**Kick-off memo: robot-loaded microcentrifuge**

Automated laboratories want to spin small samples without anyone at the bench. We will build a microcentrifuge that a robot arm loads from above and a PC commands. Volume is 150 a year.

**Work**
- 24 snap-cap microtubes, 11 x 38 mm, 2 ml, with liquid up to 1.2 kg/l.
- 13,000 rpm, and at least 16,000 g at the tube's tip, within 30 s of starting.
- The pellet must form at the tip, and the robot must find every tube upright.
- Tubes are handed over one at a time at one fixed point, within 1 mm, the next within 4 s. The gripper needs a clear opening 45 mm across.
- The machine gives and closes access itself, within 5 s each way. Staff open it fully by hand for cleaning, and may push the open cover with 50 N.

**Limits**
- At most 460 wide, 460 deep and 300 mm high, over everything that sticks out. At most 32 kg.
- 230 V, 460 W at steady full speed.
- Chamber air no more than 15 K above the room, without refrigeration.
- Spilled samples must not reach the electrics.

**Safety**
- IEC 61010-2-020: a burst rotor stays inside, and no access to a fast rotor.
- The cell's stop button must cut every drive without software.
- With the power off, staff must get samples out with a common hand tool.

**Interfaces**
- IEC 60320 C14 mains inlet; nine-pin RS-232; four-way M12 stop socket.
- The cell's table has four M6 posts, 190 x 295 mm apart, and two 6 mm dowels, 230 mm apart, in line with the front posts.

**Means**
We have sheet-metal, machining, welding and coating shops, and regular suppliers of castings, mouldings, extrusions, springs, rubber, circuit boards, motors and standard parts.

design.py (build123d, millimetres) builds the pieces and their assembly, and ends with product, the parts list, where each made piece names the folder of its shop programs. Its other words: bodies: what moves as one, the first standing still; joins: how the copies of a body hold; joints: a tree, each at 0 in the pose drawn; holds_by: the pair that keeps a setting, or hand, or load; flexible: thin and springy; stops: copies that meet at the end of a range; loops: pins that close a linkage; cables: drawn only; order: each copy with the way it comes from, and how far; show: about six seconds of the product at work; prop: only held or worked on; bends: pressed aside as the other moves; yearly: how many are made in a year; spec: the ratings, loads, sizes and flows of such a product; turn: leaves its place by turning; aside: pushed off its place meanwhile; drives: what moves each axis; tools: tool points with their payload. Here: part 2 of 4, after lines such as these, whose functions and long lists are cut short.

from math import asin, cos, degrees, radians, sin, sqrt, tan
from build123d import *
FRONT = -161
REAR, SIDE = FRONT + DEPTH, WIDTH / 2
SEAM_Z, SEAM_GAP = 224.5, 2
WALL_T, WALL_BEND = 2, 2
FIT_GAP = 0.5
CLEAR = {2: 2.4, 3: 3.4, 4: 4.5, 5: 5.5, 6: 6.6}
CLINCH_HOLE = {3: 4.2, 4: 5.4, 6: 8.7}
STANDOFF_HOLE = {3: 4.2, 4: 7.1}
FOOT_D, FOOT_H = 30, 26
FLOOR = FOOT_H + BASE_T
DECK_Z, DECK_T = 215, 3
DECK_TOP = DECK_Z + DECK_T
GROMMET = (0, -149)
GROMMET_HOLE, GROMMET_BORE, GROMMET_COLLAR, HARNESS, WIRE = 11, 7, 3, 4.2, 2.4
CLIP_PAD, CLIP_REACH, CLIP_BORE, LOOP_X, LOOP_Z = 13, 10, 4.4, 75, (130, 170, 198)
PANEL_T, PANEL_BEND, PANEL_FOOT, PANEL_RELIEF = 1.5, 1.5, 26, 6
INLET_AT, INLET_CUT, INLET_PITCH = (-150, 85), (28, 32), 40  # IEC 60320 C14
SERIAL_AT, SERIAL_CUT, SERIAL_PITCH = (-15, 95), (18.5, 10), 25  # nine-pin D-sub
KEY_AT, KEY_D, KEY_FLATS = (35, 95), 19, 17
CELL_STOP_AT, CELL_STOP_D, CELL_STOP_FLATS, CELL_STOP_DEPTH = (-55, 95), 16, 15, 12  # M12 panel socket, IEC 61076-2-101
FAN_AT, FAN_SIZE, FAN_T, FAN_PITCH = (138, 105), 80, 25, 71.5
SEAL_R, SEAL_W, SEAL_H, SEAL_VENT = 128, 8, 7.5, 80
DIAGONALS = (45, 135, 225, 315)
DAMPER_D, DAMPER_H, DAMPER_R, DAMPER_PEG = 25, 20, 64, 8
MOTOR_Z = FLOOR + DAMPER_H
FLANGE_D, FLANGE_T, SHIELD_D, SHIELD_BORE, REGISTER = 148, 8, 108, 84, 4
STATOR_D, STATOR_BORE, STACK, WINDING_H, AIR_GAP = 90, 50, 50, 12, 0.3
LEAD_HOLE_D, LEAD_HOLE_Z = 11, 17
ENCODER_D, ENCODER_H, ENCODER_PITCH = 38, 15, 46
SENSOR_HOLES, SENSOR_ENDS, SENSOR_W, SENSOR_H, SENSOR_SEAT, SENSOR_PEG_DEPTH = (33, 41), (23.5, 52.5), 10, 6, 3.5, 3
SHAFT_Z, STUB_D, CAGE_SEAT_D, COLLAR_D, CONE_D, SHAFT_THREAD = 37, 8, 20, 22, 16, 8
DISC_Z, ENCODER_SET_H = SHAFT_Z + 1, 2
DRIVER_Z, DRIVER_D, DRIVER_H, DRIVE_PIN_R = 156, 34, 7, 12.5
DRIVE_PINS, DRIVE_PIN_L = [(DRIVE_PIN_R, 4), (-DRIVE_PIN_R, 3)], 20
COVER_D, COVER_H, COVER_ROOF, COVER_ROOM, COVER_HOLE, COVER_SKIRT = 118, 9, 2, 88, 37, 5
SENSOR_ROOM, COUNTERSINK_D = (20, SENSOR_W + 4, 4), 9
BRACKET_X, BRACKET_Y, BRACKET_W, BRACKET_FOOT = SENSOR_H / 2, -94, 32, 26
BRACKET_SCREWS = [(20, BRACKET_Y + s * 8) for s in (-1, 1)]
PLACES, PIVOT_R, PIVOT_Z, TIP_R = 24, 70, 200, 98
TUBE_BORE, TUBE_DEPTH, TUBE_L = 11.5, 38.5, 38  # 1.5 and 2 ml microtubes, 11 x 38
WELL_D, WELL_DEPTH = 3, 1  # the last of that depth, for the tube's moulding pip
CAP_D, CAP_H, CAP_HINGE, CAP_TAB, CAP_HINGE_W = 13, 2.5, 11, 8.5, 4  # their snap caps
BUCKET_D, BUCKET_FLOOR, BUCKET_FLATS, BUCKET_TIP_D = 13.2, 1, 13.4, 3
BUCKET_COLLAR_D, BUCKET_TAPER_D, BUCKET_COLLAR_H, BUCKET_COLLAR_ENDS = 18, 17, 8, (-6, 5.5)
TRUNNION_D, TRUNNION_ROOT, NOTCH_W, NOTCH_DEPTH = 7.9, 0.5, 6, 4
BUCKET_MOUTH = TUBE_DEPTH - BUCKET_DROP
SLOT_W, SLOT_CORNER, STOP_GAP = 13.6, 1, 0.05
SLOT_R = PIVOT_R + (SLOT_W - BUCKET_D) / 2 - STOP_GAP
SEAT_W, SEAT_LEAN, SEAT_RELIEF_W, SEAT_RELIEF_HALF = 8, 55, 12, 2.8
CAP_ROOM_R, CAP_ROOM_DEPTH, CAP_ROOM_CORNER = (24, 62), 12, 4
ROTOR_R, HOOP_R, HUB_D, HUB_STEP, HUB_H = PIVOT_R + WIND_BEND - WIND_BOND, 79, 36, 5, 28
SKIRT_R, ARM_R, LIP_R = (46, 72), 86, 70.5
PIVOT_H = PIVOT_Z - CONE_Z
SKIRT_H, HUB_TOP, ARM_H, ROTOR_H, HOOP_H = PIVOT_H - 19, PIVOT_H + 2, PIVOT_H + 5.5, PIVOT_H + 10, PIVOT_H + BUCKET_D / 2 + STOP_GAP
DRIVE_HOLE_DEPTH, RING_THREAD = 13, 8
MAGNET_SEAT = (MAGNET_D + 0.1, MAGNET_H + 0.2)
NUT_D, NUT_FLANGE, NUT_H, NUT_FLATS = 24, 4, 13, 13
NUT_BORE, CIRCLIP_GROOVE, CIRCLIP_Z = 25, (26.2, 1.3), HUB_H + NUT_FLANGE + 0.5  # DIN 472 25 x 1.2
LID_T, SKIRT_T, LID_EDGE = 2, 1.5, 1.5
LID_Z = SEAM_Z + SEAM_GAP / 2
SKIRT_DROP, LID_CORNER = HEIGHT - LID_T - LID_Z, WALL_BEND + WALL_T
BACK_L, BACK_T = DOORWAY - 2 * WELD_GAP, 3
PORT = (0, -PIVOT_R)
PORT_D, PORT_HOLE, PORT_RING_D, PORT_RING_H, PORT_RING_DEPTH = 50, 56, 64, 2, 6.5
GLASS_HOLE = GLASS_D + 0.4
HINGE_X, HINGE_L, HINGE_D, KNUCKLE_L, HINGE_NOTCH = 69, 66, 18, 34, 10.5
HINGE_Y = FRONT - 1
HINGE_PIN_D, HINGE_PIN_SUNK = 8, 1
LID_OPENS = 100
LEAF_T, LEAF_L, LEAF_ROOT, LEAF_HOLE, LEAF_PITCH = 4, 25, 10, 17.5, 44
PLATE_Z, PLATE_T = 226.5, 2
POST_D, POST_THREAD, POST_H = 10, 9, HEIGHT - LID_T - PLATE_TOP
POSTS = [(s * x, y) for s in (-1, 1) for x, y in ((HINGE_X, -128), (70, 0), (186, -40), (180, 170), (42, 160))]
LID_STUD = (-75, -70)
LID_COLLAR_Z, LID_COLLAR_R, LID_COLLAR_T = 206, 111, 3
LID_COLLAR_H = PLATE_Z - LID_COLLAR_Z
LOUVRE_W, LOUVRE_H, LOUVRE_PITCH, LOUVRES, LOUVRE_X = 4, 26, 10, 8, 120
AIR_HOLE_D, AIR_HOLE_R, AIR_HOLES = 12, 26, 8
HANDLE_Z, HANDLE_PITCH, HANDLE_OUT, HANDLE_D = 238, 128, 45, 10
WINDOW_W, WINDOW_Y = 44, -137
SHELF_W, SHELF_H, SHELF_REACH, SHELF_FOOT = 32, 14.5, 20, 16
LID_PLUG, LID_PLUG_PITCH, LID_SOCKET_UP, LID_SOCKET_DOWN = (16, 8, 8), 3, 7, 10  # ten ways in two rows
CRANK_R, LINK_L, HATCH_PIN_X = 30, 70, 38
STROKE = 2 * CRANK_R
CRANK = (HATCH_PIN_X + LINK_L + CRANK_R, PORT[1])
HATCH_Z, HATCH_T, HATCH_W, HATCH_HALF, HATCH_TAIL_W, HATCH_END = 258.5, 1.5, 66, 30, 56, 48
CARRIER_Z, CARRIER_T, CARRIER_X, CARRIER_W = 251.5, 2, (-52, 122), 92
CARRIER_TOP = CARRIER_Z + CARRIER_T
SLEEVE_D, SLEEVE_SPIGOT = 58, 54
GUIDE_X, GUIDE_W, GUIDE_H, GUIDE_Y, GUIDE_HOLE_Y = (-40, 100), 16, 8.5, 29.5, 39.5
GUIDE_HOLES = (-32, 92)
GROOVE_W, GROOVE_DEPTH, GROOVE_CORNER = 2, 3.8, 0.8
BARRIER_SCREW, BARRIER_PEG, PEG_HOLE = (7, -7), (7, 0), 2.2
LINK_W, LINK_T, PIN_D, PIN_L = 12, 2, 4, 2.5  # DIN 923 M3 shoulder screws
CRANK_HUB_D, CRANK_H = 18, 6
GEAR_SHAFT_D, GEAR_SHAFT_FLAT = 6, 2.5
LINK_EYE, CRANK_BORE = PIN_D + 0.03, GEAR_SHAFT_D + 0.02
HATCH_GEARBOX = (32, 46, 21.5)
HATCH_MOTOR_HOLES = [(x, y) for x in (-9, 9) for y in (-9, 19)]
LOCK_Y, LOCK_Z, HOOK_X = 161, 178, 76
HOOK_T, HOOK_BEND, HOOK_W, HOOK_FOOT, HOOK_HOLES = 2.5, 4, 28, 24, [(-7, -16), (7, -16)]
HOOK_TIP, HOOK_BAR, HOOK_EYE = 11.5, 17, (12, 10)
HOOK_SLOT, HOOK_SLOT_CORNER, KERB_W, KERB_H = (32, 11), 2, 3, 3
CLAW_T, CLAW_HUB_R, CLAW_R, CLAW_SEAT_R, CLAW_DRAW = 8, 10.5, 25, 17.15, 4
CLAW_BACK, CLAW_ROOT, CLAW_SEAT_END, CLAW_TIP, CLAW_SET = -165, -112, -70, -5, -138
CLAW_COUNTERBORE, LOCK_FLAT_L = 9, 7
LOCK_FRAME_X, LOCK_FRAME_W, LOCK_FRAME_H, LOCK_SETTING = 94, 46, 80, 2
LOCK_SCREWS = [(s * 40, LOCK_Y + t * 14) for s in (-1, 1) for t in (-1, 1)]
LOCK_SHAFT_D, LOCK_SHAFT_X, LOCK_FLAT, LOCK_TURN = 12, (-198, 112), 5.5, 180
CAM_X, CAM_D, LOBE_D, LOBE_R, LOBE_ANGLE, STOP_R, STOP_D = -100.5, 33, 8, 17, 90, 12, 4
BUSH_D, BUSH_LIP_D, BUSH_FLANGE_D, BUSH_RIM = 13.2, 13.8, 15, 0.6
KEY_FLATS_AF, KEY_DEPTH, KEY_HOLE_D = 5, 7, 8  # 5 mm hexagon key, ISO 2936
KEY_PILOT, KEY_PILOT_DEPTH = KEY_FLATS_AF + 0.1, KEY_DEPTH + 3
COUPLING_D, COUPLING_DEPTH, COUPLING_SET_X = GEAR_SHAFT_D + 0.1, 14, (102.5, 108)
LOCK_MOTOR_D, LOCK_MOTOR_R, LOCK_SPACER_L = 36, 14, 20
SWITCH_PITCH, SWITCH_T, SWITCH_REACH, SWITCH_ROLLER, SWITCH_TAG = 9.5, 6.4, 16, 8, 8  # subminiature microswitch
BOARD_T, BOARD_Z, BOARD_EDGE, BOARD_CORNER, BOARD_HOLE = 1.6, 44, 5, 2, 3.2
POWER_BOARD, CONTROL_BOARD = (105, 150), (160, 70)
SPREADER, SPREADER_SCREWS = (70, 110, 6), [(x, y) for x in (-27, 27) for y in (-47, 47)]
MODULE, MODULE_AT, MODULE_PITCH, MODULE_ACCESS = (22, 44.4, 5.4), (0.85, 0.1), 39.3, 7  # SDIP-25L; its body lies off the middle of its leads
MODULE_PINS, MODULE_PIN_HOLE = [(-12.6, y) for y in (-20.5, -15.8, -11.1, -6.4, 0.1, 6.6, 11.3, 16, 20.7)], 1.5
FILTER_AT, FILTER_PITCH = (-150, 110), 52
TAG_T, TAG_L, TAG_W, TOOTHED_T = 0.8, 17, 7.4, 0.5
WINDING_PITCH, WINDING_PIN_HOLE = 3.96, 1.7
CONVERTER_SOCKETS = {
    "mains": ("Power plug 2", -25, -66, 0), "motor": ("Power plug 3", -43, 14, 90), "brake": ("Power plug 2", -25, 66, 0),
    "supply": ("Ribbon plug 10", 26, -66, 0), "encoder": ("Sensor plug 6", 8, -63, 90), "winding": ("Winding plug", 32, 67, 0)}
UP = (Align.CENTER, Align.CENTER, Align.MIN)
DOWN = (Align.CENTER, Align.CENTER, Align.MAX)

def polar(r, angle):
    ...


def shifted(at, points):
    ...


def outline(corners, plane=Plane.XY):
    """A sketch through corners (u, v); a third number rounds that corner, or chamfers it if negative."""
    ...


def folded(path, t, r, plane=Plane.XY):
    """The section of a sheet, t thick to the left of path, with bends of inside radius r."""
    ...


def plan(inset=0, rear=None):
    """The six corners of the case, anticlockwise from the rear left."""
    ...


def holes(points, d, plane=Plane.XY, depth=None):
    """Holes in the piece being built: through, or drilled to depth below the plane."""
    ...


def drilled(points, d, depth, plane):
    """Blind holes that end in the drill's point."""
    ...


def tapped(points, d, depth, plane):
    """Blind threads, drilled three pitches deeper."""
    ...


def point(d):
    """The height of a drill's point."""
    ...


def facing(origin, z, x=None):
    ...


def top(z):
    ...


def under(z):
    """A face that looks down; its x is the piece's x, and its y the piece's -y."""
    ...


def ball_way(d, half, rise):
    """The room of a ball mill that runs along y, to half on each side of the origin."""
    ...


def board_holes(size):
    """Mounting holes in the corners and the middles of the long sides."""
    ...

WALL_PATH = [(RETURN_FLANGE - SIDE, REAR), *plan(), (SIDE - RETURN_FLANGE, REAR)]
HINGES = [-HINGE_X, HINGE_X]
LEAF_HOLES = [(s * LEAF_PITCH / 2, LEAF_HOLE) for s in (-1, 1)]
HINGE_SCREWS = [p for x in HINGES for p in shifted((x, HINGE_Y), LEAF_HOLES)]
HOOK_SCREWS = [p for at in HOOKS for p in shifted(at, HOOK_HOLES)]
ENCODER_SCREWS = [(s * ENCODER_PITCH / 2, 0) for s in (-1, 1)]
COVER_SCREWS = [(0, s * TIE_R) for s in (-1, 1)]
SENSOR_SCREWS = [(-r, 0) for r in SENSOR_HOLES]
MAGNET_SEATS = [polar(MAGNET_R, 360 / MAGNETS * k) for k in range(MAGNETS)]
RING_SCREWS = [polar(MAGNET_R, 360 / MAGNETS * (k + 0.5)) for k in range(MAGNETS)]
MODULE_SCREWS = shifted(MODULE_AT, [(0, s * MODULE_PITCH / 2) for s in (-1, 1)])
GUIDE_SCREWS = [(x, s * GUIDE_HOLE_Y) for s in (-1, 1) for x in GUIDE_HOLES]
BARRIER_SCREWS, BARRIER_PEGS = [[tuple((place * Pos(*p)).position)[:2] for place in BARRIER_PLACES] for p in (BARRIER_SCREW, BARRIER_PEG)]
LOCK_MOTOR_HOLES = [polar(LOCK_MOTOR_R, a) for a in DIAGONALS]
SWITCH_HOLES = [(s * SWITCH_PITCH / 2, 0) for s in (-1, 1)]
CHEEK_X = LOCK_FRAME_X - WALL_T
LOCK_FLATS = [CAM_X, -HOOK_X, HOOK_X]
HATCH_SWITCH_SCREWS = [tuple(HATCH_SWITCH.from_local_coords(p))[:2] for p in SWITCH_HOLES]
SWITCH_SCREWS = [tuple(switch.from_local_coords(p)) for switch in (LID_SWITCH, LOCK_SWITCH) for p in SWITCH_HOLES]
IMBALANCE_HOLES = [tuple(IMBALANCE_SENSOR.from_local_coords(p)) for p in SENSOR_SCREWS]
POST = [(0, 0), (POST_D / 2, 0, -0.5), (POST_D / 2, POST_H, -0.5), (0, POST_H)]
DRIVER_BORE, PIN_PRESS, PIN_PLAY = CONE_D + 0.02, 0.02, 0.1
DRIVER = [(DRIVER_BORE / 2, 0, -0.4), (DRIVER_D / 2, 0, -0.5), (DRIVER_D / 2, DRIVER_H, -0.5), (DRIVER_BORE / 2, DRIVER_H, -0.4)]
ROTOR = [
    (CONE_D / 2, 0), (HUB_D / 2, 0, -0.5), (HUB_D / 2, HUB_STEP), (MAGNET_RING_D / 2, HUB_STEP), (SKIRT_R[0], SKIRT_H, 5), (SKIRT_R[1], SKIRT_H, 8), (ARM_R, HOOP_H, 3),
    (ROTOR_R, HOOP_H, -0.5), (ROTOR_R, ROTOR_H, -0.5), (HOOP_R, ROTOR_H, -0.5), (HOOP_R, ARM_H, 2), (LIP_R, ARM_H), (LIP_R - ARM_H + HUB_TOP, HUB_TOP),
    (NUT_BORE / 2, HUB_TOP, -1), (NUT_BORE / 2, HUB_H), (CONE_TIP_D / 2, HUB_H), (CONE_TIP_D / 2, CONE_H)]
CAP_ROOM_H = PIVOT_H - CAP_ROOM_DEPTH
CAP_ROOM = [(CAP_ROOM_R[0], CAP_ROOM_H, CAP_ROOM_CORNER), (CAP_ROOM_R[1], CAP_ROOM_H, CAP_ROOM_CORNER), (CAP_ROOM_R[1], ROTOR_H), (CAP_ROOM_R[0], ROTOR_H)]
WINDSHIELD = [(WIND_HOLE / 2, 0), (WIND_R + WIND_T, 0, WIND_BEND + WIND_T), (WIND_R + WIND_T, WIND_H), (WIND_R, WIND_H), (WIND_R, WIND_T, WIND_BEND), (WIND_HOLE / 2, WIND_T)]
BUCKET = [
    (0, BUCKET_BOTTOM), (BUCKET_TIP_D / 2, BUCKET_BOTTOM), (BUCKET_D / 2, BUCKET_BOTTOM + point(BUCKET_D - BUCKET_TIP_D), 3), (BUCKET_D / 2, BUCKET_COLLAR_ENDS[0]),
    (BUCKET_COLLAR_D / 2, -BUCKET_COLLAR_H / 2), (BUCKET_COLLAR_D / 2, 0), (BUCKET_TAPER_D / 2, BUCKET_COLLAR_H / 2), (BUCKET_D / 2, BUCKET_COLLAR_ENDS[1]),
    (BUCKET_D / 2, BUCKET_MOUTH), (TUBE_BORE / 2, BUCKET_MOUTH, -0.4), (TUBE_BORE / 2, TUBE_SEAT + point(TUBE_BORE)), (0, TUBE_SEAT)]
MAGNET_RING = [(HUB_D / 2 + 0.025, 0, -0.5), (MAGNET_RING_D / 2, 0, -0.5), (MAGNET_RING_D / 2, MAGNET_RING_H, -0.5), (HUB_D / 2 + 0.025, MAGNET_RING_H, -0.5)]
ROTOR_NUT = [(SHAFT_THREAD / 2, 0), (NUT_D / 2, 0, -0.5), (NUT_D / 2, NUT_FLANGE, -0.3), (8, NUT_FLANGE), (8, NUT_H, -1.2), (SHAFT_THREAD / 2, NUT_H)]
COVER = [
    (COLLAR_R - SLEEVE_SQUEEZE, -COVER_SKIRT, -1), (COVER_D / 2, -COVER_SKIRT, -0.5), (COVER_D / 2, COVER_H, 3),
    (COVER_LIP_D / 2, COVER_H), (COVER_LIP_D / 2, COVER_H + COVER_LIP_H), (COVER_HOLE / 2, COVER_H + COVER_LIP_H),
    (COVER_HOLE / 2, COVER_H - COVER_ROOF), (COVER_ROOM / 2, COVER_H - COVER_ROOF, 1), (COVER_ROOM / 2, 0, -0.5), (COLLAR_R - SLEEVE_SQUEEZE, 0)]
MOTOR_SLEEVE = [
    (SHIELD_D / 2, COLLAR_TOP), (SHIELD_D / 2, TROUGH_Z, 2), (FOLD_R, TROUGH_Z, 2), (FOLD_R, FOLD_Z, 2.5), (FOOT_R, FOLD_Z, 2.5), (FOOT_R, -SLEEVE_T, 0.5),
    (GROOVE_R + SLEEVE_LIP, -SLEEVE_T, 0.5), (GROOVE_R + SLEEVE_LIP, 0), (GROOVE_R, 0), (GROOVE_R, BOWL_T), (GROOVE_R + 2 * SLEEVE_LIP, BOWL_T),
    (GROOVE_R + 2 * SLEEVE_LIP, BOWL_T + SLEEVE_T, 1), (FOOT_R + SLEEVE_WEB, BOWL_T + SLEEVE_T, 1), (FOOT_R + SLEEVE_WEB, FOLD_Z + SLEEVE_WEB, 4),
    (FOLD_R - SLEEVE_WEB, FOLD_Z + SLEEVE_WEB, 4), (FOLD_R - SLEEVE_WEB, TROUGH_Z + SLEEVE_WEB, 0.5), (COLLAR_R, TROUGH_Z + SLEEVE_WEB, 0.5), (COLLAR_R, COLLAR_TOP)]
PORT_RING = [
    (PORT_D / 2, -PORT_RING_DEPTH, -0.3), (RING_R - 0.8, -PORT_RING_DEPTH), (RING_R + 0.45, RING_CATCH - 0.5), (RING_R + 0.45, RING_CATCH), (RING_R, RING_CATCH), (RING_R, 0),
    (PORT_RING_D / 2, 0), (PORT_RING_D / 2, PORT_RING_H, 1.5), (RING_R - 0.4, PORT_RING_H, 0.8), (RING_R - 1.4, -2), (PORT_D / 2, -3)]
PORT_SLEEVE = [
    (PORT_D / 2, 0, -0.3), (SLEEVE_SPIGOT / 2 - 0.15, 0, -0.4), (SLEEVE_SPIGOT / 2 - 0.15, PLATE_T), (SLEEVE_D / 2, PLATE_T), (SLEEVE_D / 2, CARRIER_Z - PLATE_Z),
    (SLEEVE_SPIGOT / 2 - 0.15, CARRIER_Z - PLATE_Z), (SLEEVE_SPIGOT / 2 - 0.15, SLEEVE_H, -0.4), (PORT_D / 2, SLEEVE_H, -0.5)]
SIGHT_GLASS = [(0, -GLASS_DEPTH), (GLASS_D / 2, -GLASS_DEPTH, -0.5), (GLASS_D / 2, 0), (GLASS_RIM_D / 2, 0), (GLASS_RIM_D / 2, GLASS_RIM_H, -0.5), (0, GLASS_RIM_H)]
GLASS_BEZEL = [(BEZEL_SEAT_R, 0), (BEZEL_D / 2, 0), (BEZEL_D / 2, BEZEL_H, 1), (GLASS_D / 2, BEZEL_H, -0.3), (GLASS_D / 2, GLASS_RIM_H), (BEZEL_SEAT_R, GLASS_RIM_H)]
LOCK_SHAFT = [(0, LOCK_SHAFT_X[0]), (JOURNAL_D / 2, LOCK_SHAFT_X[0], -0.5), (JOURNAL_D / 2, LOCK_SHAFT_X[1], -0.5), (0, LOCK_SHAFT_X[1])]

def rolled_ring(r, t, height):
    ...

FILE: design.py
def make_driver():
    with BuildPart() as driver:
        revolve(outline(DRIVER, Plane.XZ))
        for x, d in DRIVE_PINS:
            holes([(x, 0)], d - PIN_PRESS)
        holes([(0, DRIVER_H / 2)], 4, Plane.XZ)
    return driver.part


def make_motor_cover():
    """Its skirt squeezes the sleeve's collar by a fifth. Its lip stands under the rotor, and turns spilled liquid away from the shaft."""
    with BuildPart() as cover:
        revolve(outline(COVER, Plane.XZ))
        with BuildSketch(), Locations((-COVER_ROOM / 2, 0)):  # room for the speed sensor
            RectangleRounded(*SENSOR_ROOM)
        extrude(amount=COVER_H - COVER_ROOF, mode=Mode.SUBTRACT)
        with Locations(top(COVER_H)), Locations(*COVER_SCREWS):
            CounterSinkHole(CLEAR[4] / 2, COUNTERSINK_D / 2, counter_sink_angle=90)
    return cover.part


def make_motor_sleeve():
    """Its groove grips the edge of the bowl's hole, and its fold lets the motor sway."""
    with BuildPart() as sleeve:
        revolve(outline(MOTOR_SLEEVE, Plane.XZ))
    return sleeve.part


def make_sensor_bracket():
    screw, peg = [(y - BRACKET_Y, z - FLOOR) for _, y, z in IMBALANCE_HOLES]
    reach, height = screw[0] + 6, screw[1] + 6
    with BuildPart() as bracket:
        extrude(folded([(BRACKET_X, height), (BRACKET_X, 0), (BRACKET_X + BRACKET_FOOT, 0)], WALL_T, WALL_BEND, Plane.XZ), BRACKET_W / 2, both=True)
        extrude(outline([(0, height - 35), (BRACKET_W / 2, height - 35), (reach, height - 15, 4), (reach, height, 4), (0, height)], Plane.YZ.offset(BRACKET_X)), WALL_T)
        with BuildSketch(), Locations(*shifted((0, -BRACKET_Y), BRACKET_SCREWS)):  # the slots set the sensor's gap
            SlotCenterToCenter(4, CLEAR[4], rotation=90)
        extrude(amount=WALL_T, mode=Mode.SUBTRACT)
        holes([screw], CLINCH_HOLE[3], Plane.YZ)
        holes([peg], CLEAR[3], Plane.YZ)
    return bracket.part


# ---------------------------------------------------------------- rotor

SEAT_HALF = PIVOT_R * tan(radians(180 / PLACES))


def make_rotor():
    """The seats lean inward, so their lips wrap the trunnions under load and keep a bucket down as its tube is drawn. Tipped to that lean, a bucket lifts out.

    The hoop takes most of the buckets' pull, stops them level and roofs the windshield. Snap caps lie with their hinges inward or outward.
    """
    with BuildPart() as place:  # the room for one bucket
        with BuildSketch():
            SlotCenterPoint((ARM_R, 0), (SLOT_R, 0), SLOT_W)
        extrude(amount=HOOP_H)
        fillet(place.edges().group_by(Axis.Z)[-1], SLOT_CORNER)
        extrude(outline([(-SLOT_W / 2, CAP_ROOM_H, CAP_ROOM_CORNER), (SLOT_W / 2, CAP_ROOM_H, CAP_ROOM_CORNER), (SLOT_W / 2, HOOP_H), (-SLOT_W / 2, HOOP_H)],
                        Plane.YZ.offset(SLOT_R)), sum(CAP_ROOM_R) / 2 - SLOT_R)
        with Locations(Pos(PIVOT_R, 0, PIVOT_H) * Rot(0, -SEAT_LEAN, 0)):
            add(ball_way(SEAT_W, SEAT_HALF, 2 * SEAT_W))
            add(ball_way(SEAT_RELIEF_W, SEAT_RELIEF_HALF, 2 * SEAT_W))  # room for the trunnions' roots
    with BuildPart() as rotor:
        revolve(outline(ROTOR, Plane.XZ))
        revolve(outline(CAP_ROOM, Plane.XZ), mode=Mode.SUBTRACT)
        with Locations((0, 0, CIRCLIP_Z)):  # undoing the nut against the circlip lifts the rotor off its cone
            Cylinder(CIRCLIP_GROOVE[0] / 2, CIRCLIP_GROOVE[1], align=UP, mode=Mode.SUBTRACT)
        with PolarLocations(0, PLACES):
            add(place.part, mode=Mode.SUBTRACT)
        for x, d in DRIVE_PINS:
            drilled([(x, 0)], d + PIN_PLAY, DRIVE_HOLE_DEPTH, under(0))
        tapped(RING_SCREWS, 3, RING_THREAD, under(HUB_STEP))
    return rotor.part


def make_windshield():
    """It shuts the buckets off from the chamber's air, and catches what a broken tube spills. Epoxy seals its rim to the rotor's hoop, so the rotor pumps no air out there."""
    with BuildPart() as shield:
        revolve(outline(WINDSHIELD, Plane.XZ))
        holes(RING_SCREWS, CLEAR[3])
    return shield.part


def make_bucket():
    """The tube stands on its conical floor, with the rim 0.5 over the mouth.

    With a full tube at 13,000 rpm it pulls 1,450 N on its greased trunnions. Their ends taper, to clear the next bucket's when both lie level.
    """
    root, tip = BUCKET_FLATS / 2, BUCKET_COLLAR_D
    with BuildPart() as bucket:
        revolve(outline(BUCKET, Plane.XZ))
        drilled([(0, 0)], WELL_D, TUBE_DEPTH - point(WELL_D), top(BUCKET_MOUTH))
        for side in (-1, 1):
            revolve(outline([(TRUNNION_D / 2, side * root, TRUNNION_ROOT), (tip, side * root), (tip, side * tip), (TRUNNION_D / 2, side * tip)]), Axis.Y, mode=Mode.SUBTRACT)
        with BuildSketch(Plane.XZ), Locations((0, BUCKET_MOUTH)):  # a gripper's fingers take the tube here, under its rim
            SlotOverall(2 * NOTCH_DEPTH, NOTCH_W, rotation=90)
        extrude(amount=BUCKET_D, both=True, mode=Mode.SUBTRACT)
    return bucket.part


def make_magnet_ring():
    """It clamps the windshield's floor to the rotor."""
    with BuildPart() as ring:
        revolve(outline(MAGNET_RING, Plane.XZ))
        holes(MAGNET_SEATS + RING_SCREWS, MAGNET_SEAT[0], under(0), MAGNET_SEAT[1])
        holes(RING_SCREWS, CLEAR[3])
    return ring.part


def make_rotor_nut():
    with BuildPart() as nut:
        revolve(outline(ROTOR_NUT, Plane.XZ))
        with BuildSketch(top(NUT_FLANGE)):
            Circle(NUT_D / 2)
            RegularPolygon(NUT_FLATS / 2, 6, major_radius=False, mode=Mode.SUBTRACT)
        extrude(amount=NUT_H, mode=Mode.SUBTRACT)
    return nut.part


# ---------------------------------------------------------------- lid


def make_lid_top():
    with BuildPart() as lid:
        extrude(outline([(*p, LID_CORNER) for p in plan()]), LID_T)
        fillet(lid.edges().group_by(Axis.Z)[-1], LID_EDGE)
        holes([PORT], PORT_HOLE)
        holes([(0, 0)], GLASS_HOLE)
    return lid.part


def make_lid_skirt():
    with BuildPart() as skirt:
        extrude(folded(WALL_PATH, SKIRT_T, LID_CORNER - SKIRT_T), SKIRT_DROP)
        with Locations(*[(x, FRONT, SEAM_Z + HINGE_NOTCH - LID_Z) for x in HINGES]):
            Box(HINGE_L + 2 * FIT_GAP, 4 * SKIRT_T, HINGE_D, align=DOWN, mode=Mode.SUBTRACT)
    return skirt.part


def make_lid_back():
    with BuildPart() as back:
        Box(BACK_L, BACK_T, SKIRT_DROP, align=(Align.CENTER, Align.MAX, Align.MIN))
        holes([(s * HANDLE_PITCH / 2, HANDLE_Z - LID_Z) for s in (-1, 1)], CLEAR[5], Plane.XZ)
        with BuildSketch(Plane.XZ), Locations(*[(s * LOUVRE_X, SKIRT_DROP / 2) for s in (-1, 1)]), GridLocations(LOUVRE_PITCH, 0, LOUVRES, 1):
            SlotOverall(LOUVRE_H, LOUVRE_W, rotation=90)
        extrude(amount=BACK_T, mode=Mode.SUBTRACT)
    return back.part


def make_lid_post():
    with BuildPart() as post:
        revolve(outline(POST, Plane.XZ))
        tapped([(0, 0)], 4, POST_THREAD, under(0))
    return post.part


def make_lid_plate():
    with BuildPart() as plate:
        extrude(outline([(*p, 3) for p in plan(SKIRT_T + FIT_GAP, REAR - BACK_T - FIT_GAP)]), PLATE_T)
        with Locations(*[(x, HINGE_Y) for x in HINGES]):
            Box(HINGE_L + 2 * FIT_GAP, 2 * (LEAF_ROOT + FIT_GAP), PLATE_T, align=UP, mode=Mode.SUBTRACT)
        holes([PORT], SLEEVE_SPIGOT)
        holes([(0, 0)], GLASS_HOLE)
        holes([polar(AIR_HOLE_R, 360 / AIR_HOLES * (k + 0.5)) for k in range(AIR_HOLES)], AIR_HOLE_D)
        holes(POSTS + HINGE_SCREWS, CLEAR[4])
        holes(HOOK_SCREWS, CLINCH_HOLE[4])
        holes(shifted(PORT, GUIDE_SCREWS), STANDOFF_HOLE[4])
        holes(shifted(CRANK, HATCH_MOTOR_HOLES), CLEAR[3])
        with BuildSketch(), Locations((GROMMET[0], FRONT)):
            RectangleRounded(WINDOW_W, 2 * (WINDOW_Y - FRONT), 4)
        extrude(amount=PLATE_T, mode=Mode.SUBTRACT)
        holes([LID_STUD], 4)
    return plate.part


def make_connector_shelf():
    """It holds the lid's socket over the window."""
    with BuildPart() as shelf:
        extrude(folded([(-SHELF_REACH, SHELF_H), (0, SHELF_H), (0, 0), (SHELF_FOOT, 0)], WALL_T, WALL_BEND, Plane.YZ), SHELF_W / 2, both=True)
        with BuildSketch(top(SHELF_H)), Locations((0, GROMMET[1] - WINDOW_Y)):
            RectangleRounded(LID_PLUG[0] + 0.6, LID_PLUG[1] + 0.6, 0.5)
        extrude(amount=WALL_T, mode=Mode.SUBTRACT)
    return shelf.part

def make_lid_collar():
    """It dips into the bowl and overlaps the guard ring, so no splinter has a straight way to the seam."""
    return rolled_ring(LID_COLLAR_R, LID_COLLAR_T, LID_COLLAR_H)


def make_port_ring():
    with BuildPart() as ring:
        revolve(outline(PORT_RING, Plane.XZ))
    return ring.part


def make_port_sleeve():
    with BuildPart() as sleeve:
        revolve(outline(PORT_SLEEVE, Plane.XZ))
    return sleeve.part


def make_sight_glass():
    with BuildPart() as glass:
        revolve(outline(SIGHT_GLASS, Plane.XZ))
    return glass.part


def make_glass_bezel():
    with BuildPart() as bezel:
        revolve(outline(GLASS_BEZEL, Plane.XZ))
    return bezel.part


def make_hatch_carrier():
    with BuildPart() as carrier:
        with BuildSketch(), Locations((sum(CARRIER_X) / 2, 0)):
            RectangleRounded(CARRIER_X[1] - CARRIER_X[0], CARRIER_W, 4)
        extrude(amount=CARRIER_T)
        holes([(0, 0)], SLEEVE_SPIGOT)
        holes(GUIDE_SCREWS, CLEAR[4])
        holes(BARRIER_SCREWS, CLINCH_HOLE[3])
        holes(BARRIER_PEGS, PEG_HOLE)
        holes(shifted((0, -PORT[1]), HATCH_SWITCH_SCREWS), 2)
    return carrier.part


GROOVE_Z = HATCH_Z - CARRIER_TOP - 0.1 + GROOVE_W / 2
GROOVE_X = (-HATCH_HALF - 0.6, HATCH_HALF + STROKE + 0.6)


def make_hatch_guide():
    """Its ends are alike, so one piece serves both sides. The groove ends just beyond the crank's dead centres."""
    middle = sum(GUIDE_X) / 2
    with BuildPart() as guide:
        Box(GUIDE_X[1] - GUIDE_X[0], GUIDE_W, GUIDE_H, align=(Align.CENTER, Align.MIN, Align.MIN))
        with BuildSketch(Plane.XZ), Locations((0, GROOVE_Z)):
            RectangleRounded(GROOVE_X[1] - GROOVE_X[0], GROOVE_W, GROOVE_CORNER)
        extrude(amount=-GROOVE_DEPTH, mode=Mode.SUBTRACT)
        holes([(x - middle, GUIDE_HOLE_Y - GUIDE_Y) for x in GUIDE_HOLES], CLEAR[4])
    return guide.part


def make_hatch():
    half = [(-HATCH_HALF, HATCH_W / 2, 1), (HATCH_HALF, HATCH_W / 2, 1), (HATCH_HALF, HATCH_TAIL_W / 2, 1), (HATCH_END, HATCH_TAIL_W / 2, 4)]
    with BuildPart() as hatch:
        extrude(outline(half + [(x, -y, r) for x, y, r in half[::-1]]), HATCH_T)
        holes([(HATCH_PIN_X, 0)], 3)
    return hatch.part


def make_hatch_link():
    with BuildPart() as link:
        with BuildSketch():
            SlotCenterToCenter(LINK_L, LINK_W)
        extrude(amount=LINK_T)
        holes([(s * LINK_L / 2, 0) for s in (-1, 1)], LINK_EYE)
    return link.part


def lever_blank(hub_d, nose_d, length, t):
    """Two rounds, length apart along x, with their tangents."""
    lean = degrees(asin((hub_d - nose_d) / 2 / length))
    hub, nose = polar(hub_d / 2, 90 - lean), shifted((length, 0), [polar(nose_d / 2, 90 - lean)])[0]
    with BuildPart() as lever:
        with BuildSketch():
            with BuildLine():
                ThreePointArc(hub, (-hub_d / 2, 0), (hub[0], -hub[1]))
                Line((hub[0], -hub[1]), (nose[0], -nose[1]))
                ThreePointArc((nose[0], -nose[1]), (length + nose_d / 2, 0), nose)
                Line(nose, hub)
            make_face()
        extrude(amount=t)
    return lever.part


def make_hatch_crank():
    with BuildPart() as crank:
        add(lever_blank(CRANK_HUB_D, LINK_W, CRANK_R, CRANK_H))
        holes([(0, 0)], CRANK_BORE)
        holes([(CRANK_R, 0)], 3)
        holes([(0, CRANK_H / 2)], 3, facing((-CRANK_HUB_D / 2, 0, 0), (-1, 0, 0), (0, -1, 0)), CRANK_HUB_D / 2)
    return crank.part


# ---------------------------------------------------------------- lock


def make_lid_hook():
    drop = PLATE_Z - LOCK_Z
    with BuildPart() as hook:
        extrude(folded([(HOOK_T / 2, HOOK_TIP - drop), (HOOK_T / 2, 0), (-HOOK_FOOT, 0)], HOOK_T, HOOK_BEND, Plane.YZ), HOOK_W / 2, both=True)
        fillet(hook.edges().filter_by(Axis.Y).group_by(Axis.Z)[0], 2)
        with BuildSketch(Plane.XZ), Locations((0, HOOK_BAR + HOOK_EYE[1] / 2 - drop)):
            RectangleRounded(*HOOK_EYE, 1.5)
        extrude(amount=HOOK_T, both=True, mode=Mode.SUBTRACT)
        holes(HOOK_HOLES, CLEAR[4])
    return hook.part


def claw_blank():
    """Its inner face draws the hook down by 4 on an even ramp, and ends concentric with the shaft, so the lid's pull can't turn it."""
    tip_r, lead = CLAW_SEAT_R + CLAW_DRAW, (CLAW_SEAT_END + CLAW_TIP) / 2
    with BuildPart() as claw:
        with BuildSketch() as sketch:
            with BuildLine():
                CenterArc((0, 0), CLAW_HUB_R, CLAW_ROOT, 360 + CLAW_BACK - CLAW_ROOT)
                Line(polar(CLAW_HUB_R, CLAW_BACK), polar(CLAW_R, CLAW_BACK))
                CenterArc((0, 0), CLAW_R, CLAW_BACK, CLAW_TIP - CLAW_BACK)
                Line(polar(CLAW_R, CLAW_TIP), polar(tip_r, CLAW_TIP))
                ThreePointArc(polar(tip_r, CLAW_TIP), polar(CLAW_SEAT_R + CLAW_DRAW / 2, lead), polar(CLAW_SEAT_R, CLAW_SEAT_END))
                CenterArc((0, 0), CLAW_SEAT_R, CLAW_SEAT_END, CLAW_ROOT - CLAW_SEAT_END)
                Line(polar(CLAW_SEAT_R, CLAW_ROOT), polar(CLAW_HUB_R, CLAW_ROOT))
            make_face()
            fillet([v for v in sketch.vertices() if (Vector(v) - Vector(polar(CLAW_SEAT_R, CLAW_SEAT_END))).length > 1], 1.5)
        extrude(amount=CLAW_T)
    return claw.part


def make_lock_claw():
    with BuildPart() as claw:
        add(claw_blank())
        holes([(0, 0)], LOCK_SHAFT_D)
        mouth = facing((*polar(CLAW_R, CLAW_SET), CLAW_T / 2), (*polar(1, CLAW_SET), 0))
        drilled([(0, 0)], CLEAR[4], CLAW_COUNTERBORE, mouth)
        holes([(0, 0)], 4, mouth, CLAW_R)
    return claw.part


def make_lock_cam():
    """Its lobe presses the lock switch, and its pin ends the half turn in a slot of the frame."""
    angle = CLAW_SET - LOBE_ANGLE
    with BuildPart() as cam:
        add(lever_blank(CAM_D, LOBE_D, LOBE_R, CLAW_T))
        holes([(0, 0)], LOCK_SHAFT_D)
        holes([(-STOP_R, 0)], STOP_D - PIN_PRESS)
        holes([(0, 0)], 4, facing((*polar(CAM_D / 2, angle), CLAW_T / 2), (*polar(1, angle), 0)), CAM_D / 2)
    return cam.part


def make_lock_frame():
    x, axis = LOCK_FRAME_X, (0, LOCK_Z - DECK_Z)
    with BuildPart() as frame:
        extrude(folded([(x, -LOCK_FRAME_H), (x, 0), (-x, 0), (-x, -LOCK_FRAME_H)], WALL_T, WALL_BEND, Plane.XZ), LOCK_FRAME_W / 2, both=True)
        fillet(frame.edges().filter_by(Axis.X).group_by(Axis.Z)[0], 4)
        with Locations(*[(s * x, 0) for s in (-1, 1)]):  # the hooks' ways run through the bends
            Box(2 * (x - HOOK_X) + HOOK_SLOT[0], HOOK_SLOT[1], 4 * WALL_T, align=DOWN, mode=Mode.SUBTRACT)
        holes(shifted((0, -LOCK_Y), LOCK_SCREWS), CLINCH_HOLE[4])
        holes([axis], BUSH_D, Plane.YZ)
        with BuildSketch(Plane.YZ.offset(-x)), Locations(axis):
            SlotArc(Edge.make_circle(STOP_R, start_angle=LOBE_ANGLE - 180, end_angle=LOBE_ANGLE - 180 + LOCK_TURN), STOP_D + 0.4)
        extrude(amount=WALL_T, mode=Mode.SUBTRACT)
        holes(shifted(axis, LOCK_MOTOR_HOLES), CLEAR[3], Plane.YZ.offset(x), WALL_T)
        holes([(y - LOCK_Y, z - DECK_Z) for _, y, z in SWITCH_SCREWS], 2, Plane.YZ.offset(-CHEEK_X), WALL_T)
    return frame.part


def make_lock_shaft():
    left, right = LOCK_SHAFT_X
    with BuildPart() as shaft:
        revolve(outline(LOCK_SHAFT, Plane.XZ))
        with Locations(*[facing((*polar(LOCK_FLAT, CLAW_SET), x), (*polar(1, CLAW_SET), 0), (0, 0, 1)) for x in LOCK_FLATS]):  # for the set screws
            Box(LOCK_FLAT_L, LOCK_SHAFT_D, 2, align=UP, mode=Mode.SUBTRACT)
        drilled([(0, 0)], COUPLING_D, COUPLING_DEPTH, top(right))
        holes([(x, 0) for x in COUPLING_SET_X], 3, facing((0, LOCK_SHAFT_D / 2, 0), (0, 1, 0), (0, 0, 1)), LOCK_SHAFT_D / 2)
        drilled([(0, 0)], KEY_PILOT, KEY_PILOT_DEPTH, under(left))
        with BuildSketch(top(left)):
            RegularPolygon(KEY_PILOT / 2, 6, major_radius=False)
        extrude(amount=KEY_DEPTH, mode=Mode.SUBTRACT)
    return shaft.part


# ---------------------------------------------------------------- boards


def bare_board(size):
    with BuildPart() as board:
        with BuildSketch():
            RectangleRounded(*size, BOARD_CORNER)
        extrude(amount=BOARD_T)
        holes(board_holes(size), BOARD_HOLE)
    return board.part


def make_supply_board():
    return bare_board(POWER_BOARD)


def make_control_board():
    return bare_board(CONTROL_BOARD)


def make_converter_board():
    with BuildPart() as board:
        add(bare_board(POWER_BOARD))
        holes(MODULE_SCREWS, MODULE_ACCESS)
        holes(MODULE_PINS, MODULE_PIN_HOLE)
        holes(shifted(CONVERTER_SOCKETS["winding"][1:3], [(s * WINDING_PITCH / 2, 0) for s in (-1, 1)]), WINDING_PIN_HOLE)
    return board.part


def make_heat_spreader():
    with BuildPart() as spreader:
        with BuildSketch():
            RectangleRounded(*SPREADER[:2], 4)
        extrude(amount=SPREADER[2])
        holes(SPREADER_SCREWS, 4)
        holes(MODULE_SCREWS, 3)
    return spreader.part


# ---------------------------------------------------------------- bought: fasteners


def socket(flats, z, depth):
    with BuildSketch(top(z)) as key:
        RegularPolygon(flats / 2, 6, major_radius=False)
    return Solid.extrude(key.sketch.face(), (0, 0, -depth))


def shank(d, length):
    return [(0, -length), (d / 2, -length, -0.12 * d), (d / 2, 0)]


def make_cap_screw(d, length):
    head, key = {2: (3.8, 1.5), 3: (5.5, 2.5), 4: (7, 3), 5: (8.5, 4), 6: (10, 5)}[d]
    with BuildPart() as screw:
        revolve(outline([*shank(d, length), (head / 2, 0), (head / 2, d, -0.1 * d), (0, d)], Plane.XZ))
        add(socket(key, d, 0.55 * d), mode=Mode.SUBTRACT)
    return screw.part


def make_button_screw(d, length):
    head, high, key = {3: (5.7, 1.65, 2), 4: (7.6, 2.2, 2.5), 6: (10.5, 3.3, 4)}[d]
    with BuildPart() as screw:
        revolve(outline([*shank(d, length), (head / 2, 0), (head / 2, 0.15 * high), (0.36 * head, 0.75 * high, 0.7 * d), (0.25 * head, high), (0, high)], Plane.XZ))
        add(socket(key, high, 0.6 * high), mode=Mode.SUBTRACT)
    return screw.part


def make_countersunk_screw(length):
    with BuildPart() as screw:
        revolve(outline([*shank(4, length)[:2], (2, -2.48), (4.48, 0), (0, 0)], Plane.XZ))
        add(socket(2.5, 0, 1.8), mode=Mode.SUBTRACT)
    return screw.part


def make_set_screw(d, length):
    with BuildPart() as screw:
        revolve(outline([*shank(d, length), (0, 0)], Plane.XZ))
        add(socket(d / 2, 0, 0.5 * d), mode=Mode.SUBTRACT)
    return screw.part


def make_link_pin():
    with BuildPart() as pin:
        revolve(outline([*shank(3, 4.5), (PIN_D / 2, 0), (PIN_D / 2, PIN_L), (3.5, PIN_L), (3.5, PIN_L + 1.8, 0.4), (0, PIN_L + 1.8)], Plane.XZ))
        with Locations((0, 0, PIN_L + 1.8)):
            Box(8, 0.8, 0.9, align=DOWN, mode=Mode.SUBTRACT)
    return pin.part


def make_nut(d, flats, height):
    with BuildPart() as nut:
        with BuildSketch():
            RegularPolygon(flats / 2, 6, major_radius=False)
        extrude(amount=height)
        revolve(outline([(d / 2, 0), (0.6 * flats, 0, -0.1 * flats), (0.6 * flats, height, -0.1 * flats), (d / 2, height)], Plane.XZ), mode=Mode.INTERSECT)
    return nut.part


def make_lock_nut(d):
    flats, height, collar = {4: (7, 3.2, 1.8), 6: (10, 5.2, 1.8)}[d]
    with BuildPart() as nut:
        add(make_nut(d, flats, height))
        revolve(outline([(d / 2, height), (0.47 * flats, height), (0.47 * flats, height + collar, 0.7), (d / 2, height + collar)], Plane.XZ))
    return nut.part


def make_ring(bore, outside, height, edge=0.0):
    broken = (-edge,) if edge else ()
    with BuildPart() as ring:
        revolve(outline([(bore / 2, 0, *broken), (outside / 2, 0, *broken), (outside / 2, height, *broken), (bore / 2, height, *broken)], Plane.XZ))
    return ring.part


def make_bearing_ring(size, outer):
    bore, outside, width = size
    land = round(bore + 0.32 * (outside - bore), 1)
    with BuildPart() as ring:
        add(make_ring(land + 0.1, outside, width, 0.3) if outer else make_ring(bore, land, width, 0.3))
        with Locations((0, 0, width / 2)):
            Torus(land / 2, 1 + 0.03 * outer, mode=Mode.SUBTRACT if outer else Mode.ADD)
    return ring.part


def make_pin(d, length, edge):
    """Dowels, studs and magnets."""
    with BuildPart() as pin:
        revolve(outline([(0, 0), (d / 2, 0, -edge), (d / 2, length, -edge), (0, length)], Plane.XZ))
    return pin.part


def make_clinch_nut(d):
    body, high = {3: (6.3, 1.5), 4: (7.9, 2), 6: (11, 4)}[d]
    with BuildPart() as nut:
        Cylinder(body / 2, high, align=UP)
        Cylinder(CLINCH_HOLE[d] / 2, 0.9, align=DOWN)
        holes([(0, 0)], d)
    return nut.part


def make_weld_stud():
    with BuildPart() as stud:
        Cylinder(2, 10, align=UP)
        Cylinder(2.75, 1, align=UP)
    return stud.part


def make_circlip():
    lugs = [polar(NUT_BORE / 2 - 2.1, s * 22) for s in (-1, 1)]
    with BuildPart() as clip:
        with BuildSketch():
            Circle(CIRCLIP_GROOVE[0] / 2)
            Circle(CIRCLIP_GROOVE[0] / 2 - 2.7, mode=Mode.SUBTRACT)
            Rectangle(NUT_BORE, 6, align=(Align.MIN, Align.CENTER), mode=Mode.SUBTRACT)
            with Locations(*lugs):
                Circle(2)
        extrude(amount=1.2)
        holes(lugs, 2)
    return clip.part


def make_jack_post():
    with BuildPart() as post:
        with BuildSketch():
            RegularPolygon(2.5, 6, major_radius=False)
        extrude(amount=5)
        Cylinder(1.5, 6, align=DOWN)
        holes([(0, 0)], 2.8, top(5), 4)  # 4-40 UNC
    return post.part


def make_earth_tag():
    """A tab on the stud, with its wire's locking receptacle pushed on."""
    with BuildPart() as tag:
        with BuildSketch():
            Circle(4)
            Rectangle(9, 4, align=(Align.MIN, Align.CENTER))
            Circle(2.15, mode=Mode.SUBTRACT)
        extrude(amount=TAG_T)
        with Locations((7, 0, 0)):
            Box(TAG_L - 7, TAG_W, 4, align=(Align.MIN, Align.CENTER, Align.MIN))
    return tag.part


def make_grommet():
    """Its collar stands as high as the hooks' kerbs."""
    bore, r, high = GROMMET_BORE / 2, GROMMET_HOLE / 2, DECK_T + GROMMET_COLLAR
    with BuildPart() as grommet:
        revolve(outline([(bore, -1.5), (r, -1.5), (r + 1, 0), (r, 0), (r, DECK_T), (r + 2, DECK_T), (r + 2, high, 0.7), (bore, high, 1)], Plane.XZ))
    return grommet.part


def make_lead_bush():
    r = LEAD_HOLE_D / 2 + 0.25
    with BuildPart() as bush:
        revolve(outline([(4, -10), (r, -10, -0.6), (r, 0), (7, 0), (7, 1.5, 0.7), (4, 1.5)], Plane.XZ))
    return bush.part


def make_cable_clip():
    with BuildPart() as clip:
        Box(CLIP_PAD, CLIP_PAD, 2, align=UP)
        Box(5, 5, CLIP_REACH - CLIP_BORE / 2 - 0.5, align=UP)
        with BuildSketch(Plane.XZ), Locations((0, CLIP_REACH)):
            Circle(CLIP_BORE / 2 + 1)
            Circle(CLIP_BORE / 2, mode=Mode.SUBTRACT)
        extrude(amount=1.25, both=True)
    return clip.part


def make_lock_bush():
    """A slit bush that clips into the sheet."""
    bore, neck = LOCK_SHAFT_D / 2 + 0.02, -WALL_T - 0.05
    with BuildPart() as bush:
        revolve(outline([(bore, neck - BUSH_RIM), (BUSH_D / 2 - 0.1, neck - BUSH_RIM), (BUSH_LIP_D / 2, neck - 0.15), (BUSH_LIP_D / 2, neck), (BUSH_D / 2, neck),
                         (BUSH_D / 2, 0), (BUSH_FLANGE_D / 2, 0), (BUSH_FLANGE_D / 2, BUSH_RIM), (bore, BUSH_RIM)], Plane.XZ))
        Box(BUSH_FLANGE_D, 1, 4 * WALL_T, align=(Align.MIN, Align.CENTER, Align.CENTER), mode=Mode.SUBTRACT)
    return bush.part


def make_rim_seal():
    """One of two halves; the chamber's air leaves between them, toward the sides. It is drawn free, and the lid presses it down by 2."""
    a, b = SEAL_R - SEAL_W / 2, SEAL_R + SEAL_W / 2
    with BuildPart() as seal:
        revolve(outline([(a, 0), (b, 0), (b, SEAL_H, 2), (a, SEAL_H, 2)], Plane.XZ), revolution_arc=180)
        Box(2 * b, SEAL_VENT, SEAL_H, align=UP, mode=Mode.SUBTRACT)
    return seal.part


# ---------------------------------------------------------------- bought: units


def make_foot():
    with BuildPart() as foot:
        revolve(outline([(0, 0), (FOOT_D / 2 - 2, 0, 2), (FOOT_D / 2, FOOT_H), (3, FOOT_H), (3, FOOT_H + 10, -0.6), (0, FOOT_H + 10)], Plane.XZ))
    return foot.part


def make_damper():
    with BuildPart() as damper:
        r = DAMPER_D / 2
        revolve(outline([(0, 0), (r, 0), (r, 2), (r - 2, DAMPER_H / 2, 20), (r, DAMPER_H - 2), (r, DAMPER_H),
                         (3, DAMPER_H), (3, DAMPER_H + 18, -0.6), (0, DAMPER_H + 18)], Plane.XZ))
        with Locations((0, DAMPER_PEG, -2.5)):  # pegs against twisting
            Cylinder(1.5, DAMPER_H + 5, align=UP)
        holes([(0, 0)], 6, under(0), 8)
    return damper.part


def make_stator():
    a, b = STATOR_BORE / 2 + 2, SHIELD_BORE / 2 - 2
    with BuildPart() as stator:
        revolve(outline([(STATOR_BORE / 2, 0), (a, 0), (a, -WINDING_H, 5), (b, -WINDING_H, 5), (b, 0), (STATOR_D / 2, 0, -0.5), (STATOR_D / 2, STACK, -0.5),
                         (b, STACK), (b, STACK + WINDING_H, 5), (a, STACK + WINDING_H, 5), (a, STACK), (STATOR_BORE / 2, STACK)], Plane.XZ))
    return stator.part


def make_cage():
    r = STATOR_BORE / 2 - AIR_GAP
    with BuildPart() as cage:
        revolve(outline([(CAGE_SEAT_D / 2, 0, -0.5), (15, 0), (15, -7), (r - 1, -7, 1), (r - 1, 0), (r, 0), (r, STACK), (r - 1, STACK),
                         (r - 1, STACK + 7, 1), (15, STACK + 7), (15, STACK), (CAGE_SEAT_D / 2, STACK, -0.5)], Plane.XZ))
    return cage.part


def make_encoder_case():
    with BuildPart() as case:
        Cylinder(ENCODER_D / 2, ENCODER_H, align=DOWN)
        with BuildSketch():
            SlotCenterToCenter(ENCODER_PITCH, 9)
        extrude(amount=-3)
        with Locations((0, ENCODER_D / 2, -ENCODER_H / 2)):
            Box(16, 10, 8)
        holes([(0, 0)], 27, depth=ENCODER_H - 1.5)
        holes(ENCODER_SCREWS, CLEAR[3])
        holes([(0, DISC_Z + ENCODER_SET_H - MOTOR_Z)], 4, Plane.XZ.offset(ENCODER_D / 2), ENCODER_D / 2)  # for the key
    return case.part


def make_encoder_disc():
    with BuildPart() as disc:
        Cylinder(6.5, 9, align=UP)
        with Locations((0, 0, 4)):
            Cylinder(13, 1, align=UP)
        holes([(0, 0)], STUB_D + 0.02)
        holes([(0, ENCODER_SET_H)], 3, Plane.XZ.offset(7), 7)
    return disc.part


def make_hall_sensor():
    with BuildPart() as sensor:
        with Locations((-sum(SENSOR_ENDS) / 2, 0)):
            Box(SENSOR_ENDS[1] - SENSOR_ENDS[0], SENSOR_W, SENSOR_H, align=UP)
        holes(SENSOR_SCREWS[:1], 6.5, top(SENSOR_H), SENSOR_H - SENSOR_SEAT)
        holes(SENSOR_SCREWS[:1], CLEAR[3])
        with Locations(*SENSOR_SCREWS[1:]):
            Cylinder(1.6, 2.5, align=DOWN)
    return sensor.part


def make_microswitch():
    with BuildPart() as switch:
        with Locations((0, 2.25)):
            Box(20, 9.5, SWITCH_T)
        with Locations(*[(x, -4.25) for x in (-SWITCH_TAG, 0, SWITCH_TAG)]):
            Box(0.6, 3.5, 2)
        holes(SWITCH_HOLES, CLEAR[2])
        add(make_switch_lever(), mode=Mode.SUBTRACT)
    return switch.part


def make_switch_lever(pressed=0.0):
    """The microswitch's spring lever, with its crown pressed in by so much."""
    x, y = SWITCH_ROLLER, SWITCH_REACH - pressed
    with BuildPart() as lever:
        extrude(folded([(x + 3, y - 3), (x + 1.2, y), (x - 1.2, y), (x - 3, y - 3), (-8.5, 8.5), (-8.5, 2)], 0.3, 0.4), 2, both=True)
    return lever.part


def make_light_barrier():
    """A fork that takes the hatch's edge at its origin."""
    with BuildPart() as barrier:
        with Locations((2.5, 0)):
            Box(15, 6, 10.5, align=UP)
        with Locations((7, -6)):
            Box(7, 10, 2.5, align=UP)
        with Locations((-2.5, 0, HATCH_Z + HATCH_T / 2 - CARRIER_TOP)):
            Box(8, 6, 4, mode=Mode.SUBTRACT)
        with Locations(BARRIER_PEG):
            Cylinder(1, 1.5, align=DOWN)
        holes([BARRIER_SCREW], CLEAR[3])
    return barrier.part


def make_hatch_gearbox():
    w, length, h = HATCH_GEARBOX
    with BuildPart() as gearbox:
        with BuildSketch(), Locations((0, length / 2 - 15)):
            RectangleRounded(w, length, 3)
        extrude(amount=h)
        with Locations(facing((4, length - 15, h / 2), (0, 1, 0))):
            Cylinder(10, 32, align=UP)
        holes([(0, 0)], GEAR_SHAFT_D + 0.06, top(h), 12)
        holes([(x, -y) for x, y in HATCH_MOTOR_HOLES], 3, under(0), 7)
    return gearbox.part


def make_gear_shaft(length):
    """A gearmotor's output, from 12 inside its face; the flat looks toward -x."""
    with BuildPart() as shaft:
        revolve(outline([(0, -12), (GEAR_SHAFT_D / 2, -12), (GEAR_SHAFT_D / 2, length, -0.3), (0, length)], Plane.XZ))
        with Locations((-GEAR_SHAFT_FLAT, 0, 1)):
            Box(2, GEAR_SHAFT_D, length, align=(Align.MAX, Align.CENTER, Align.MIN), mode=Mode.SUBTRACT)
    return shaft.part


def make_lock_gearbox():
    with BuildPart() as gearbox:
        revolve(outline([(0, 0), (0, -76), (14, -76, 2), (14, -38), (LOCK_MOTOR_D / 2, -38, -0.5), (LOCK_MOTOR_D / 2, 0, -0.5)], Plane.XZ))
        holes([(0, 0)], GEAR_SHAFT_D + 0.06, depth=12)
        holes(LOCK_MOTOR_HOLES, 3, depth=8)
    return gearbox.part


def sector(r, start, end):
    return outline([(0, 0), *[polar(r, start + (end - start) * k / 4) for k in range(5)]], Plane.YZ)


def hinge_leaf(z0, z1, lip):
    """A leaf from z0 to z1, with a root that fills the wall's notch up to lip."""
    back, face = (z1, z0) if lip > 0 else (z0, z1)
    wall = FRONT - HINGE_Y
    return outline([(wall, face), (LEAF_L, face), (LEAF_L, back), (LEAF_ROOT, back), (LEAF_ROOT, lip, 3), (wall, lip)], Plane.YZ)


def make_hinge_fixed():
    r, z = HINGE_D / 2, DECK_TOP - SEAM_Z
    with BuildPart() as hinge:
        with BuildSketch(Plane.YZ):
            Circle(r)
        extrude(amount=HINGE_L / 2, both=True)
        chamfer(hinge.edges().filter_by(GeomType.CIRCLE), 0.6)
        extrude(hinge_leaf(z, z + LEAF_T, 0.2 - HINGE_NOTCH), HINGE_L / 2, both=True)
        with Locations((0, FRONT + WALL_T - 0.2 - HINGE_Y, DECK_Z + 0.2 - SEAM_Z)):  # only its lip dips into the wall
            Box(HINGE_L, LEAF_L, HINGE_NOTCH, align=(Align.CENTER, Align.MIN, Align.MAX), mode=Mode.SUBTRACT)
        for s in (-1, 1):  # the pin's ends lie sunk in the barrel
            holes([(0, 0)], HINGE_PIN_D, facing((s * HINGE_L / 2, 0, 0), (s, 0, 0)), HINGE_PIN_SUNK)
        with Locations(Plane.YZ):
            Cylinder(r + 0.3, KNUCKLE_L + 0.4, mode=Mode.SUBTRACT)
            Cylinder(HINGE_PIN_D / 2 + 0.03, HINGE_L - 6, mode=Mode.SUBTRACT)
        extrude(sector(7, -20, 20 + LID_OPENS), KNUCKLE_L / 2 + 5, both=True, mode=Mode.SUBTRACT)  # the stop key's way
        with Locations(top(z + LEAF_T)), Locations(*LEAF_HOLES):
            CounterSinkHole(CLEAR[4] / 2, COUNTERSINK_D / 2, counter_sink_angle=90)
    return hinge.part


def make_hinge_moving():
    r, z = HINGE_D / 2, PLATE_Z - SEAM_Z
    with BuildPart() as hinge:
        extrude(hinge_leaf(z - LEAF_T, z, HINGE_NOTCH - 0.2), HINGE_L / 2, both=True)
        with Locations(*[Plane.YZ.offset(s * HINGE_L / 2) for s in (-1, 1)]):
            Cylinder(r + 0.3, HINGE_L - KNUCKLE_L, mode=Mode.SUBTRACT)
        with Locations(Plane.YZ):
            Cylinder(r, KNUCKLE_L)
            Cylinder(HINGE_PIN_D / 2, HINGE_L - 7)
        extrude(sector(6, -20, 20), KNUCKLE_L / 2 + 4.5, both=True)
        holes(LEAF_HOLES, 4)
    return hinge.part


def make_handle():
    x, out = HANDLE_PITCH / 2, HANDLE_OUT - HANDLE_D / 2
    with BuildPart() as handle:
        with BuildLine() as path:
            FilletPolyline((-x, 0, 0), (-x, 0, out), (x, 0, out), (x, 0, 0), radius=15)
        with BuildSketch(), Locations((-x, 0)):
            Circle(HANDLE_D / 2)
        sweep(path=path.line)
        holes([(-x, 0), (x, 0)], 5, under(0), 12)
    return handle.part


def make_tube():
    r = 5.4
    with BuildPart() as tube:
        revolve(outline([(0, -TUBE_L), (r, point(2 * r) - TUBE_L, 3), (r, 0), (CAP_D / 2, 0), (CAP_D / 2, CAP_H, 0.5), (0, CAP_H)], Plane.XZ))
        with BuildSketch(top(CAP_H / 5)), Locations(((CAP_HINGE - CAP_TAB) / 2, 0)):
            RectangleRounded(CAP_HINGE + CAP_TAB, CAP_HINGE_W, 1)
        extrude(amount=CAP_H * 3 / 5)
    return tube.part


def make_inlet():
    with BuildPart() as inlet:
        with BuildSketch():
            RectangleRounded(INLET_CUT[0] + 4, INLET_CUT[1] + 4, 3)
            SlotCenterToCenter(INLET_PITCH, 10)
        extrude(amount=3)
        with BuildSketch():
            RectangleRounded(INLET_CUT[0] - 0.6, INLET_CUT[1] - 0.6, 2)
        extrude(amount=-22)
        extrude(outline([(-12.25, -3, 2), (12.25, -3, 2), (12.25, 8), (7, 13.3), (-7, 13.3), (-12.25, 8)], top(3)), -17, mode=Mode.SUBTRACT)
        with Locations((-7, 3, -14), (7, 3, -14), (0, 7, -14)):
            Box(2, 4, 12, align=UP)
        with Locations((0, -10, 3)):  # fuse drawer
            Box(22, 8, 1, align=UP)
        with Locations((-8, 3, -22), (8, 3, -22), (0, 10, -22)):
            Box(0.8, 6.3, 8, align=DOWN)
        holes([(s * INLET_PITCH / 2, 0) for s in (-1, 1)], CLEAR[3])
    return inlet.part


def make_mains_switch():
    with BuildPart() as switch:
        Box(21, 15, 2, align=UP)
        Box(19, 12.7, 11, align=DOWN)
        extrude(outline([(-8.3, 2), (8.3, 2), (8.3, 5), (-8.3, 2.6)], Plane.XZ), 5, both=True)
        for s in (-1, 1):
            extrude(outline([(s * 9, -PANEL_T - 0.1), (s * 10.1, -PANEL_T - 0.1), (s * 9, -8)], Plane.XZ), 2, both=True)
        with Locations((0, 0, -11)), GridLocations(10, 7, 2, 2):
            Box(4.8, 0.8, 6, align=DOWN)
    return switch.part


def make_serial_socket():
    with BuildPart() as port:
        with BuildSketch():
            RectangleRounded(30.8, 12.5, 1)
        extrude(amount=-4)
        extrude(outline([(-7.4, -4, 2), (7.4, -4, 2), (8.8, 4, 2), (-8.8, 4, 2)]), 6)
        Box(19, 10.5, 12, align=DOWN)
        holes([(2.77 * k, 1.42) for k in range(-2, 3)] + [(2.77 * (k + 0.5), -1.42) for k in range(-2, 2)], 1.1, top(6), 5)
        holes([(s * SERIAL_PITCH / 2, 0) for s in (-1, 1)], 3)
    return port.part


def make_key_switch():
    with BuildPart() as switch:
        with BuildSketch():
            Circle(KEY_D / 2)
            Rectangle(KEY_FLATS, 2 * KEY_D, mode=Mode.INTERSECT)
        extrude(amount=-14)
        revolve(outline([(0, 0), (11, 0), (11, 3, -1.5), (0, 3)], Plane.XZ))
        Cylinder(7, 28, align=DOWN)
        with Locations((0, 0, 3)):
            Box(1.6, 8, 6, align=DOWN, mode=Mode.SUBTRACT)
    return switch.part


def make_stop_socket():
    with BuildPart() as port:
        with BuildSketch():
            Circle(CELL_STOP_D / 2)
            Rectangle(CELL_STOP_FLATS, 2 * CELL_STOP_D, mode=Mode.INTERSECT)
        extrude(amount=-CELL_STOP_DEPTH)
        add(make_nut(12, 19, 3.5))
        Cylinder(7.5, 12, align=UP)
        with BuildSketch(top(12)):
            Circle(6)
            Circle(4, mode=Mode.SUBTRACT)
        extrude(amount=-8, mode=Mode.SUBTRACT)
        holes([polar(2.5, a) for a in DIAGONALS], 1, top(12), 8)
    return port.part


def make_fan(size, screws):
    """It blows toward +z."""
    hub, bore = size / 5, size / 2 - 2
    with BuildPart() as fan:
        with BuildSketch():
            RectangleRounded(size, size, 4)
            Circle(bore, mode=Mode.SUBTRACT)
        extrude(amount=-FAN_T)
        Cylinder(hub, FAN_T - 2, align=DOWN)
        with PolarLocations((hub + bore) / 2, 4, start_angle=45):
            Box(bore - hub + 2, 3, 2.5, align=DOWN)
        with PolarLocations((hub + bore) / 2 - 1, 7), Locations(Pos(0, 0, -13) * Rot(40, 0, 0)):
            Box(bore - hub - 1, hub, 1.2)
        holes(screws, CLEAR[4])
    return fan.part


def make_filter():
    with BuildPart() as unit:
        with BuildSketch():
            RectangleRounded(44, 38, 3)
        extrude(amount=26)
        with BuildSketch():
            SlotCenterToCenter(FILTER_PITCH, 11, rotation=90)
        extrude(amount=1)
        holes([(0, s * FILTER_PITCH / 2) for s in (-1, 1)], CLEAR[4])
    return unit.part
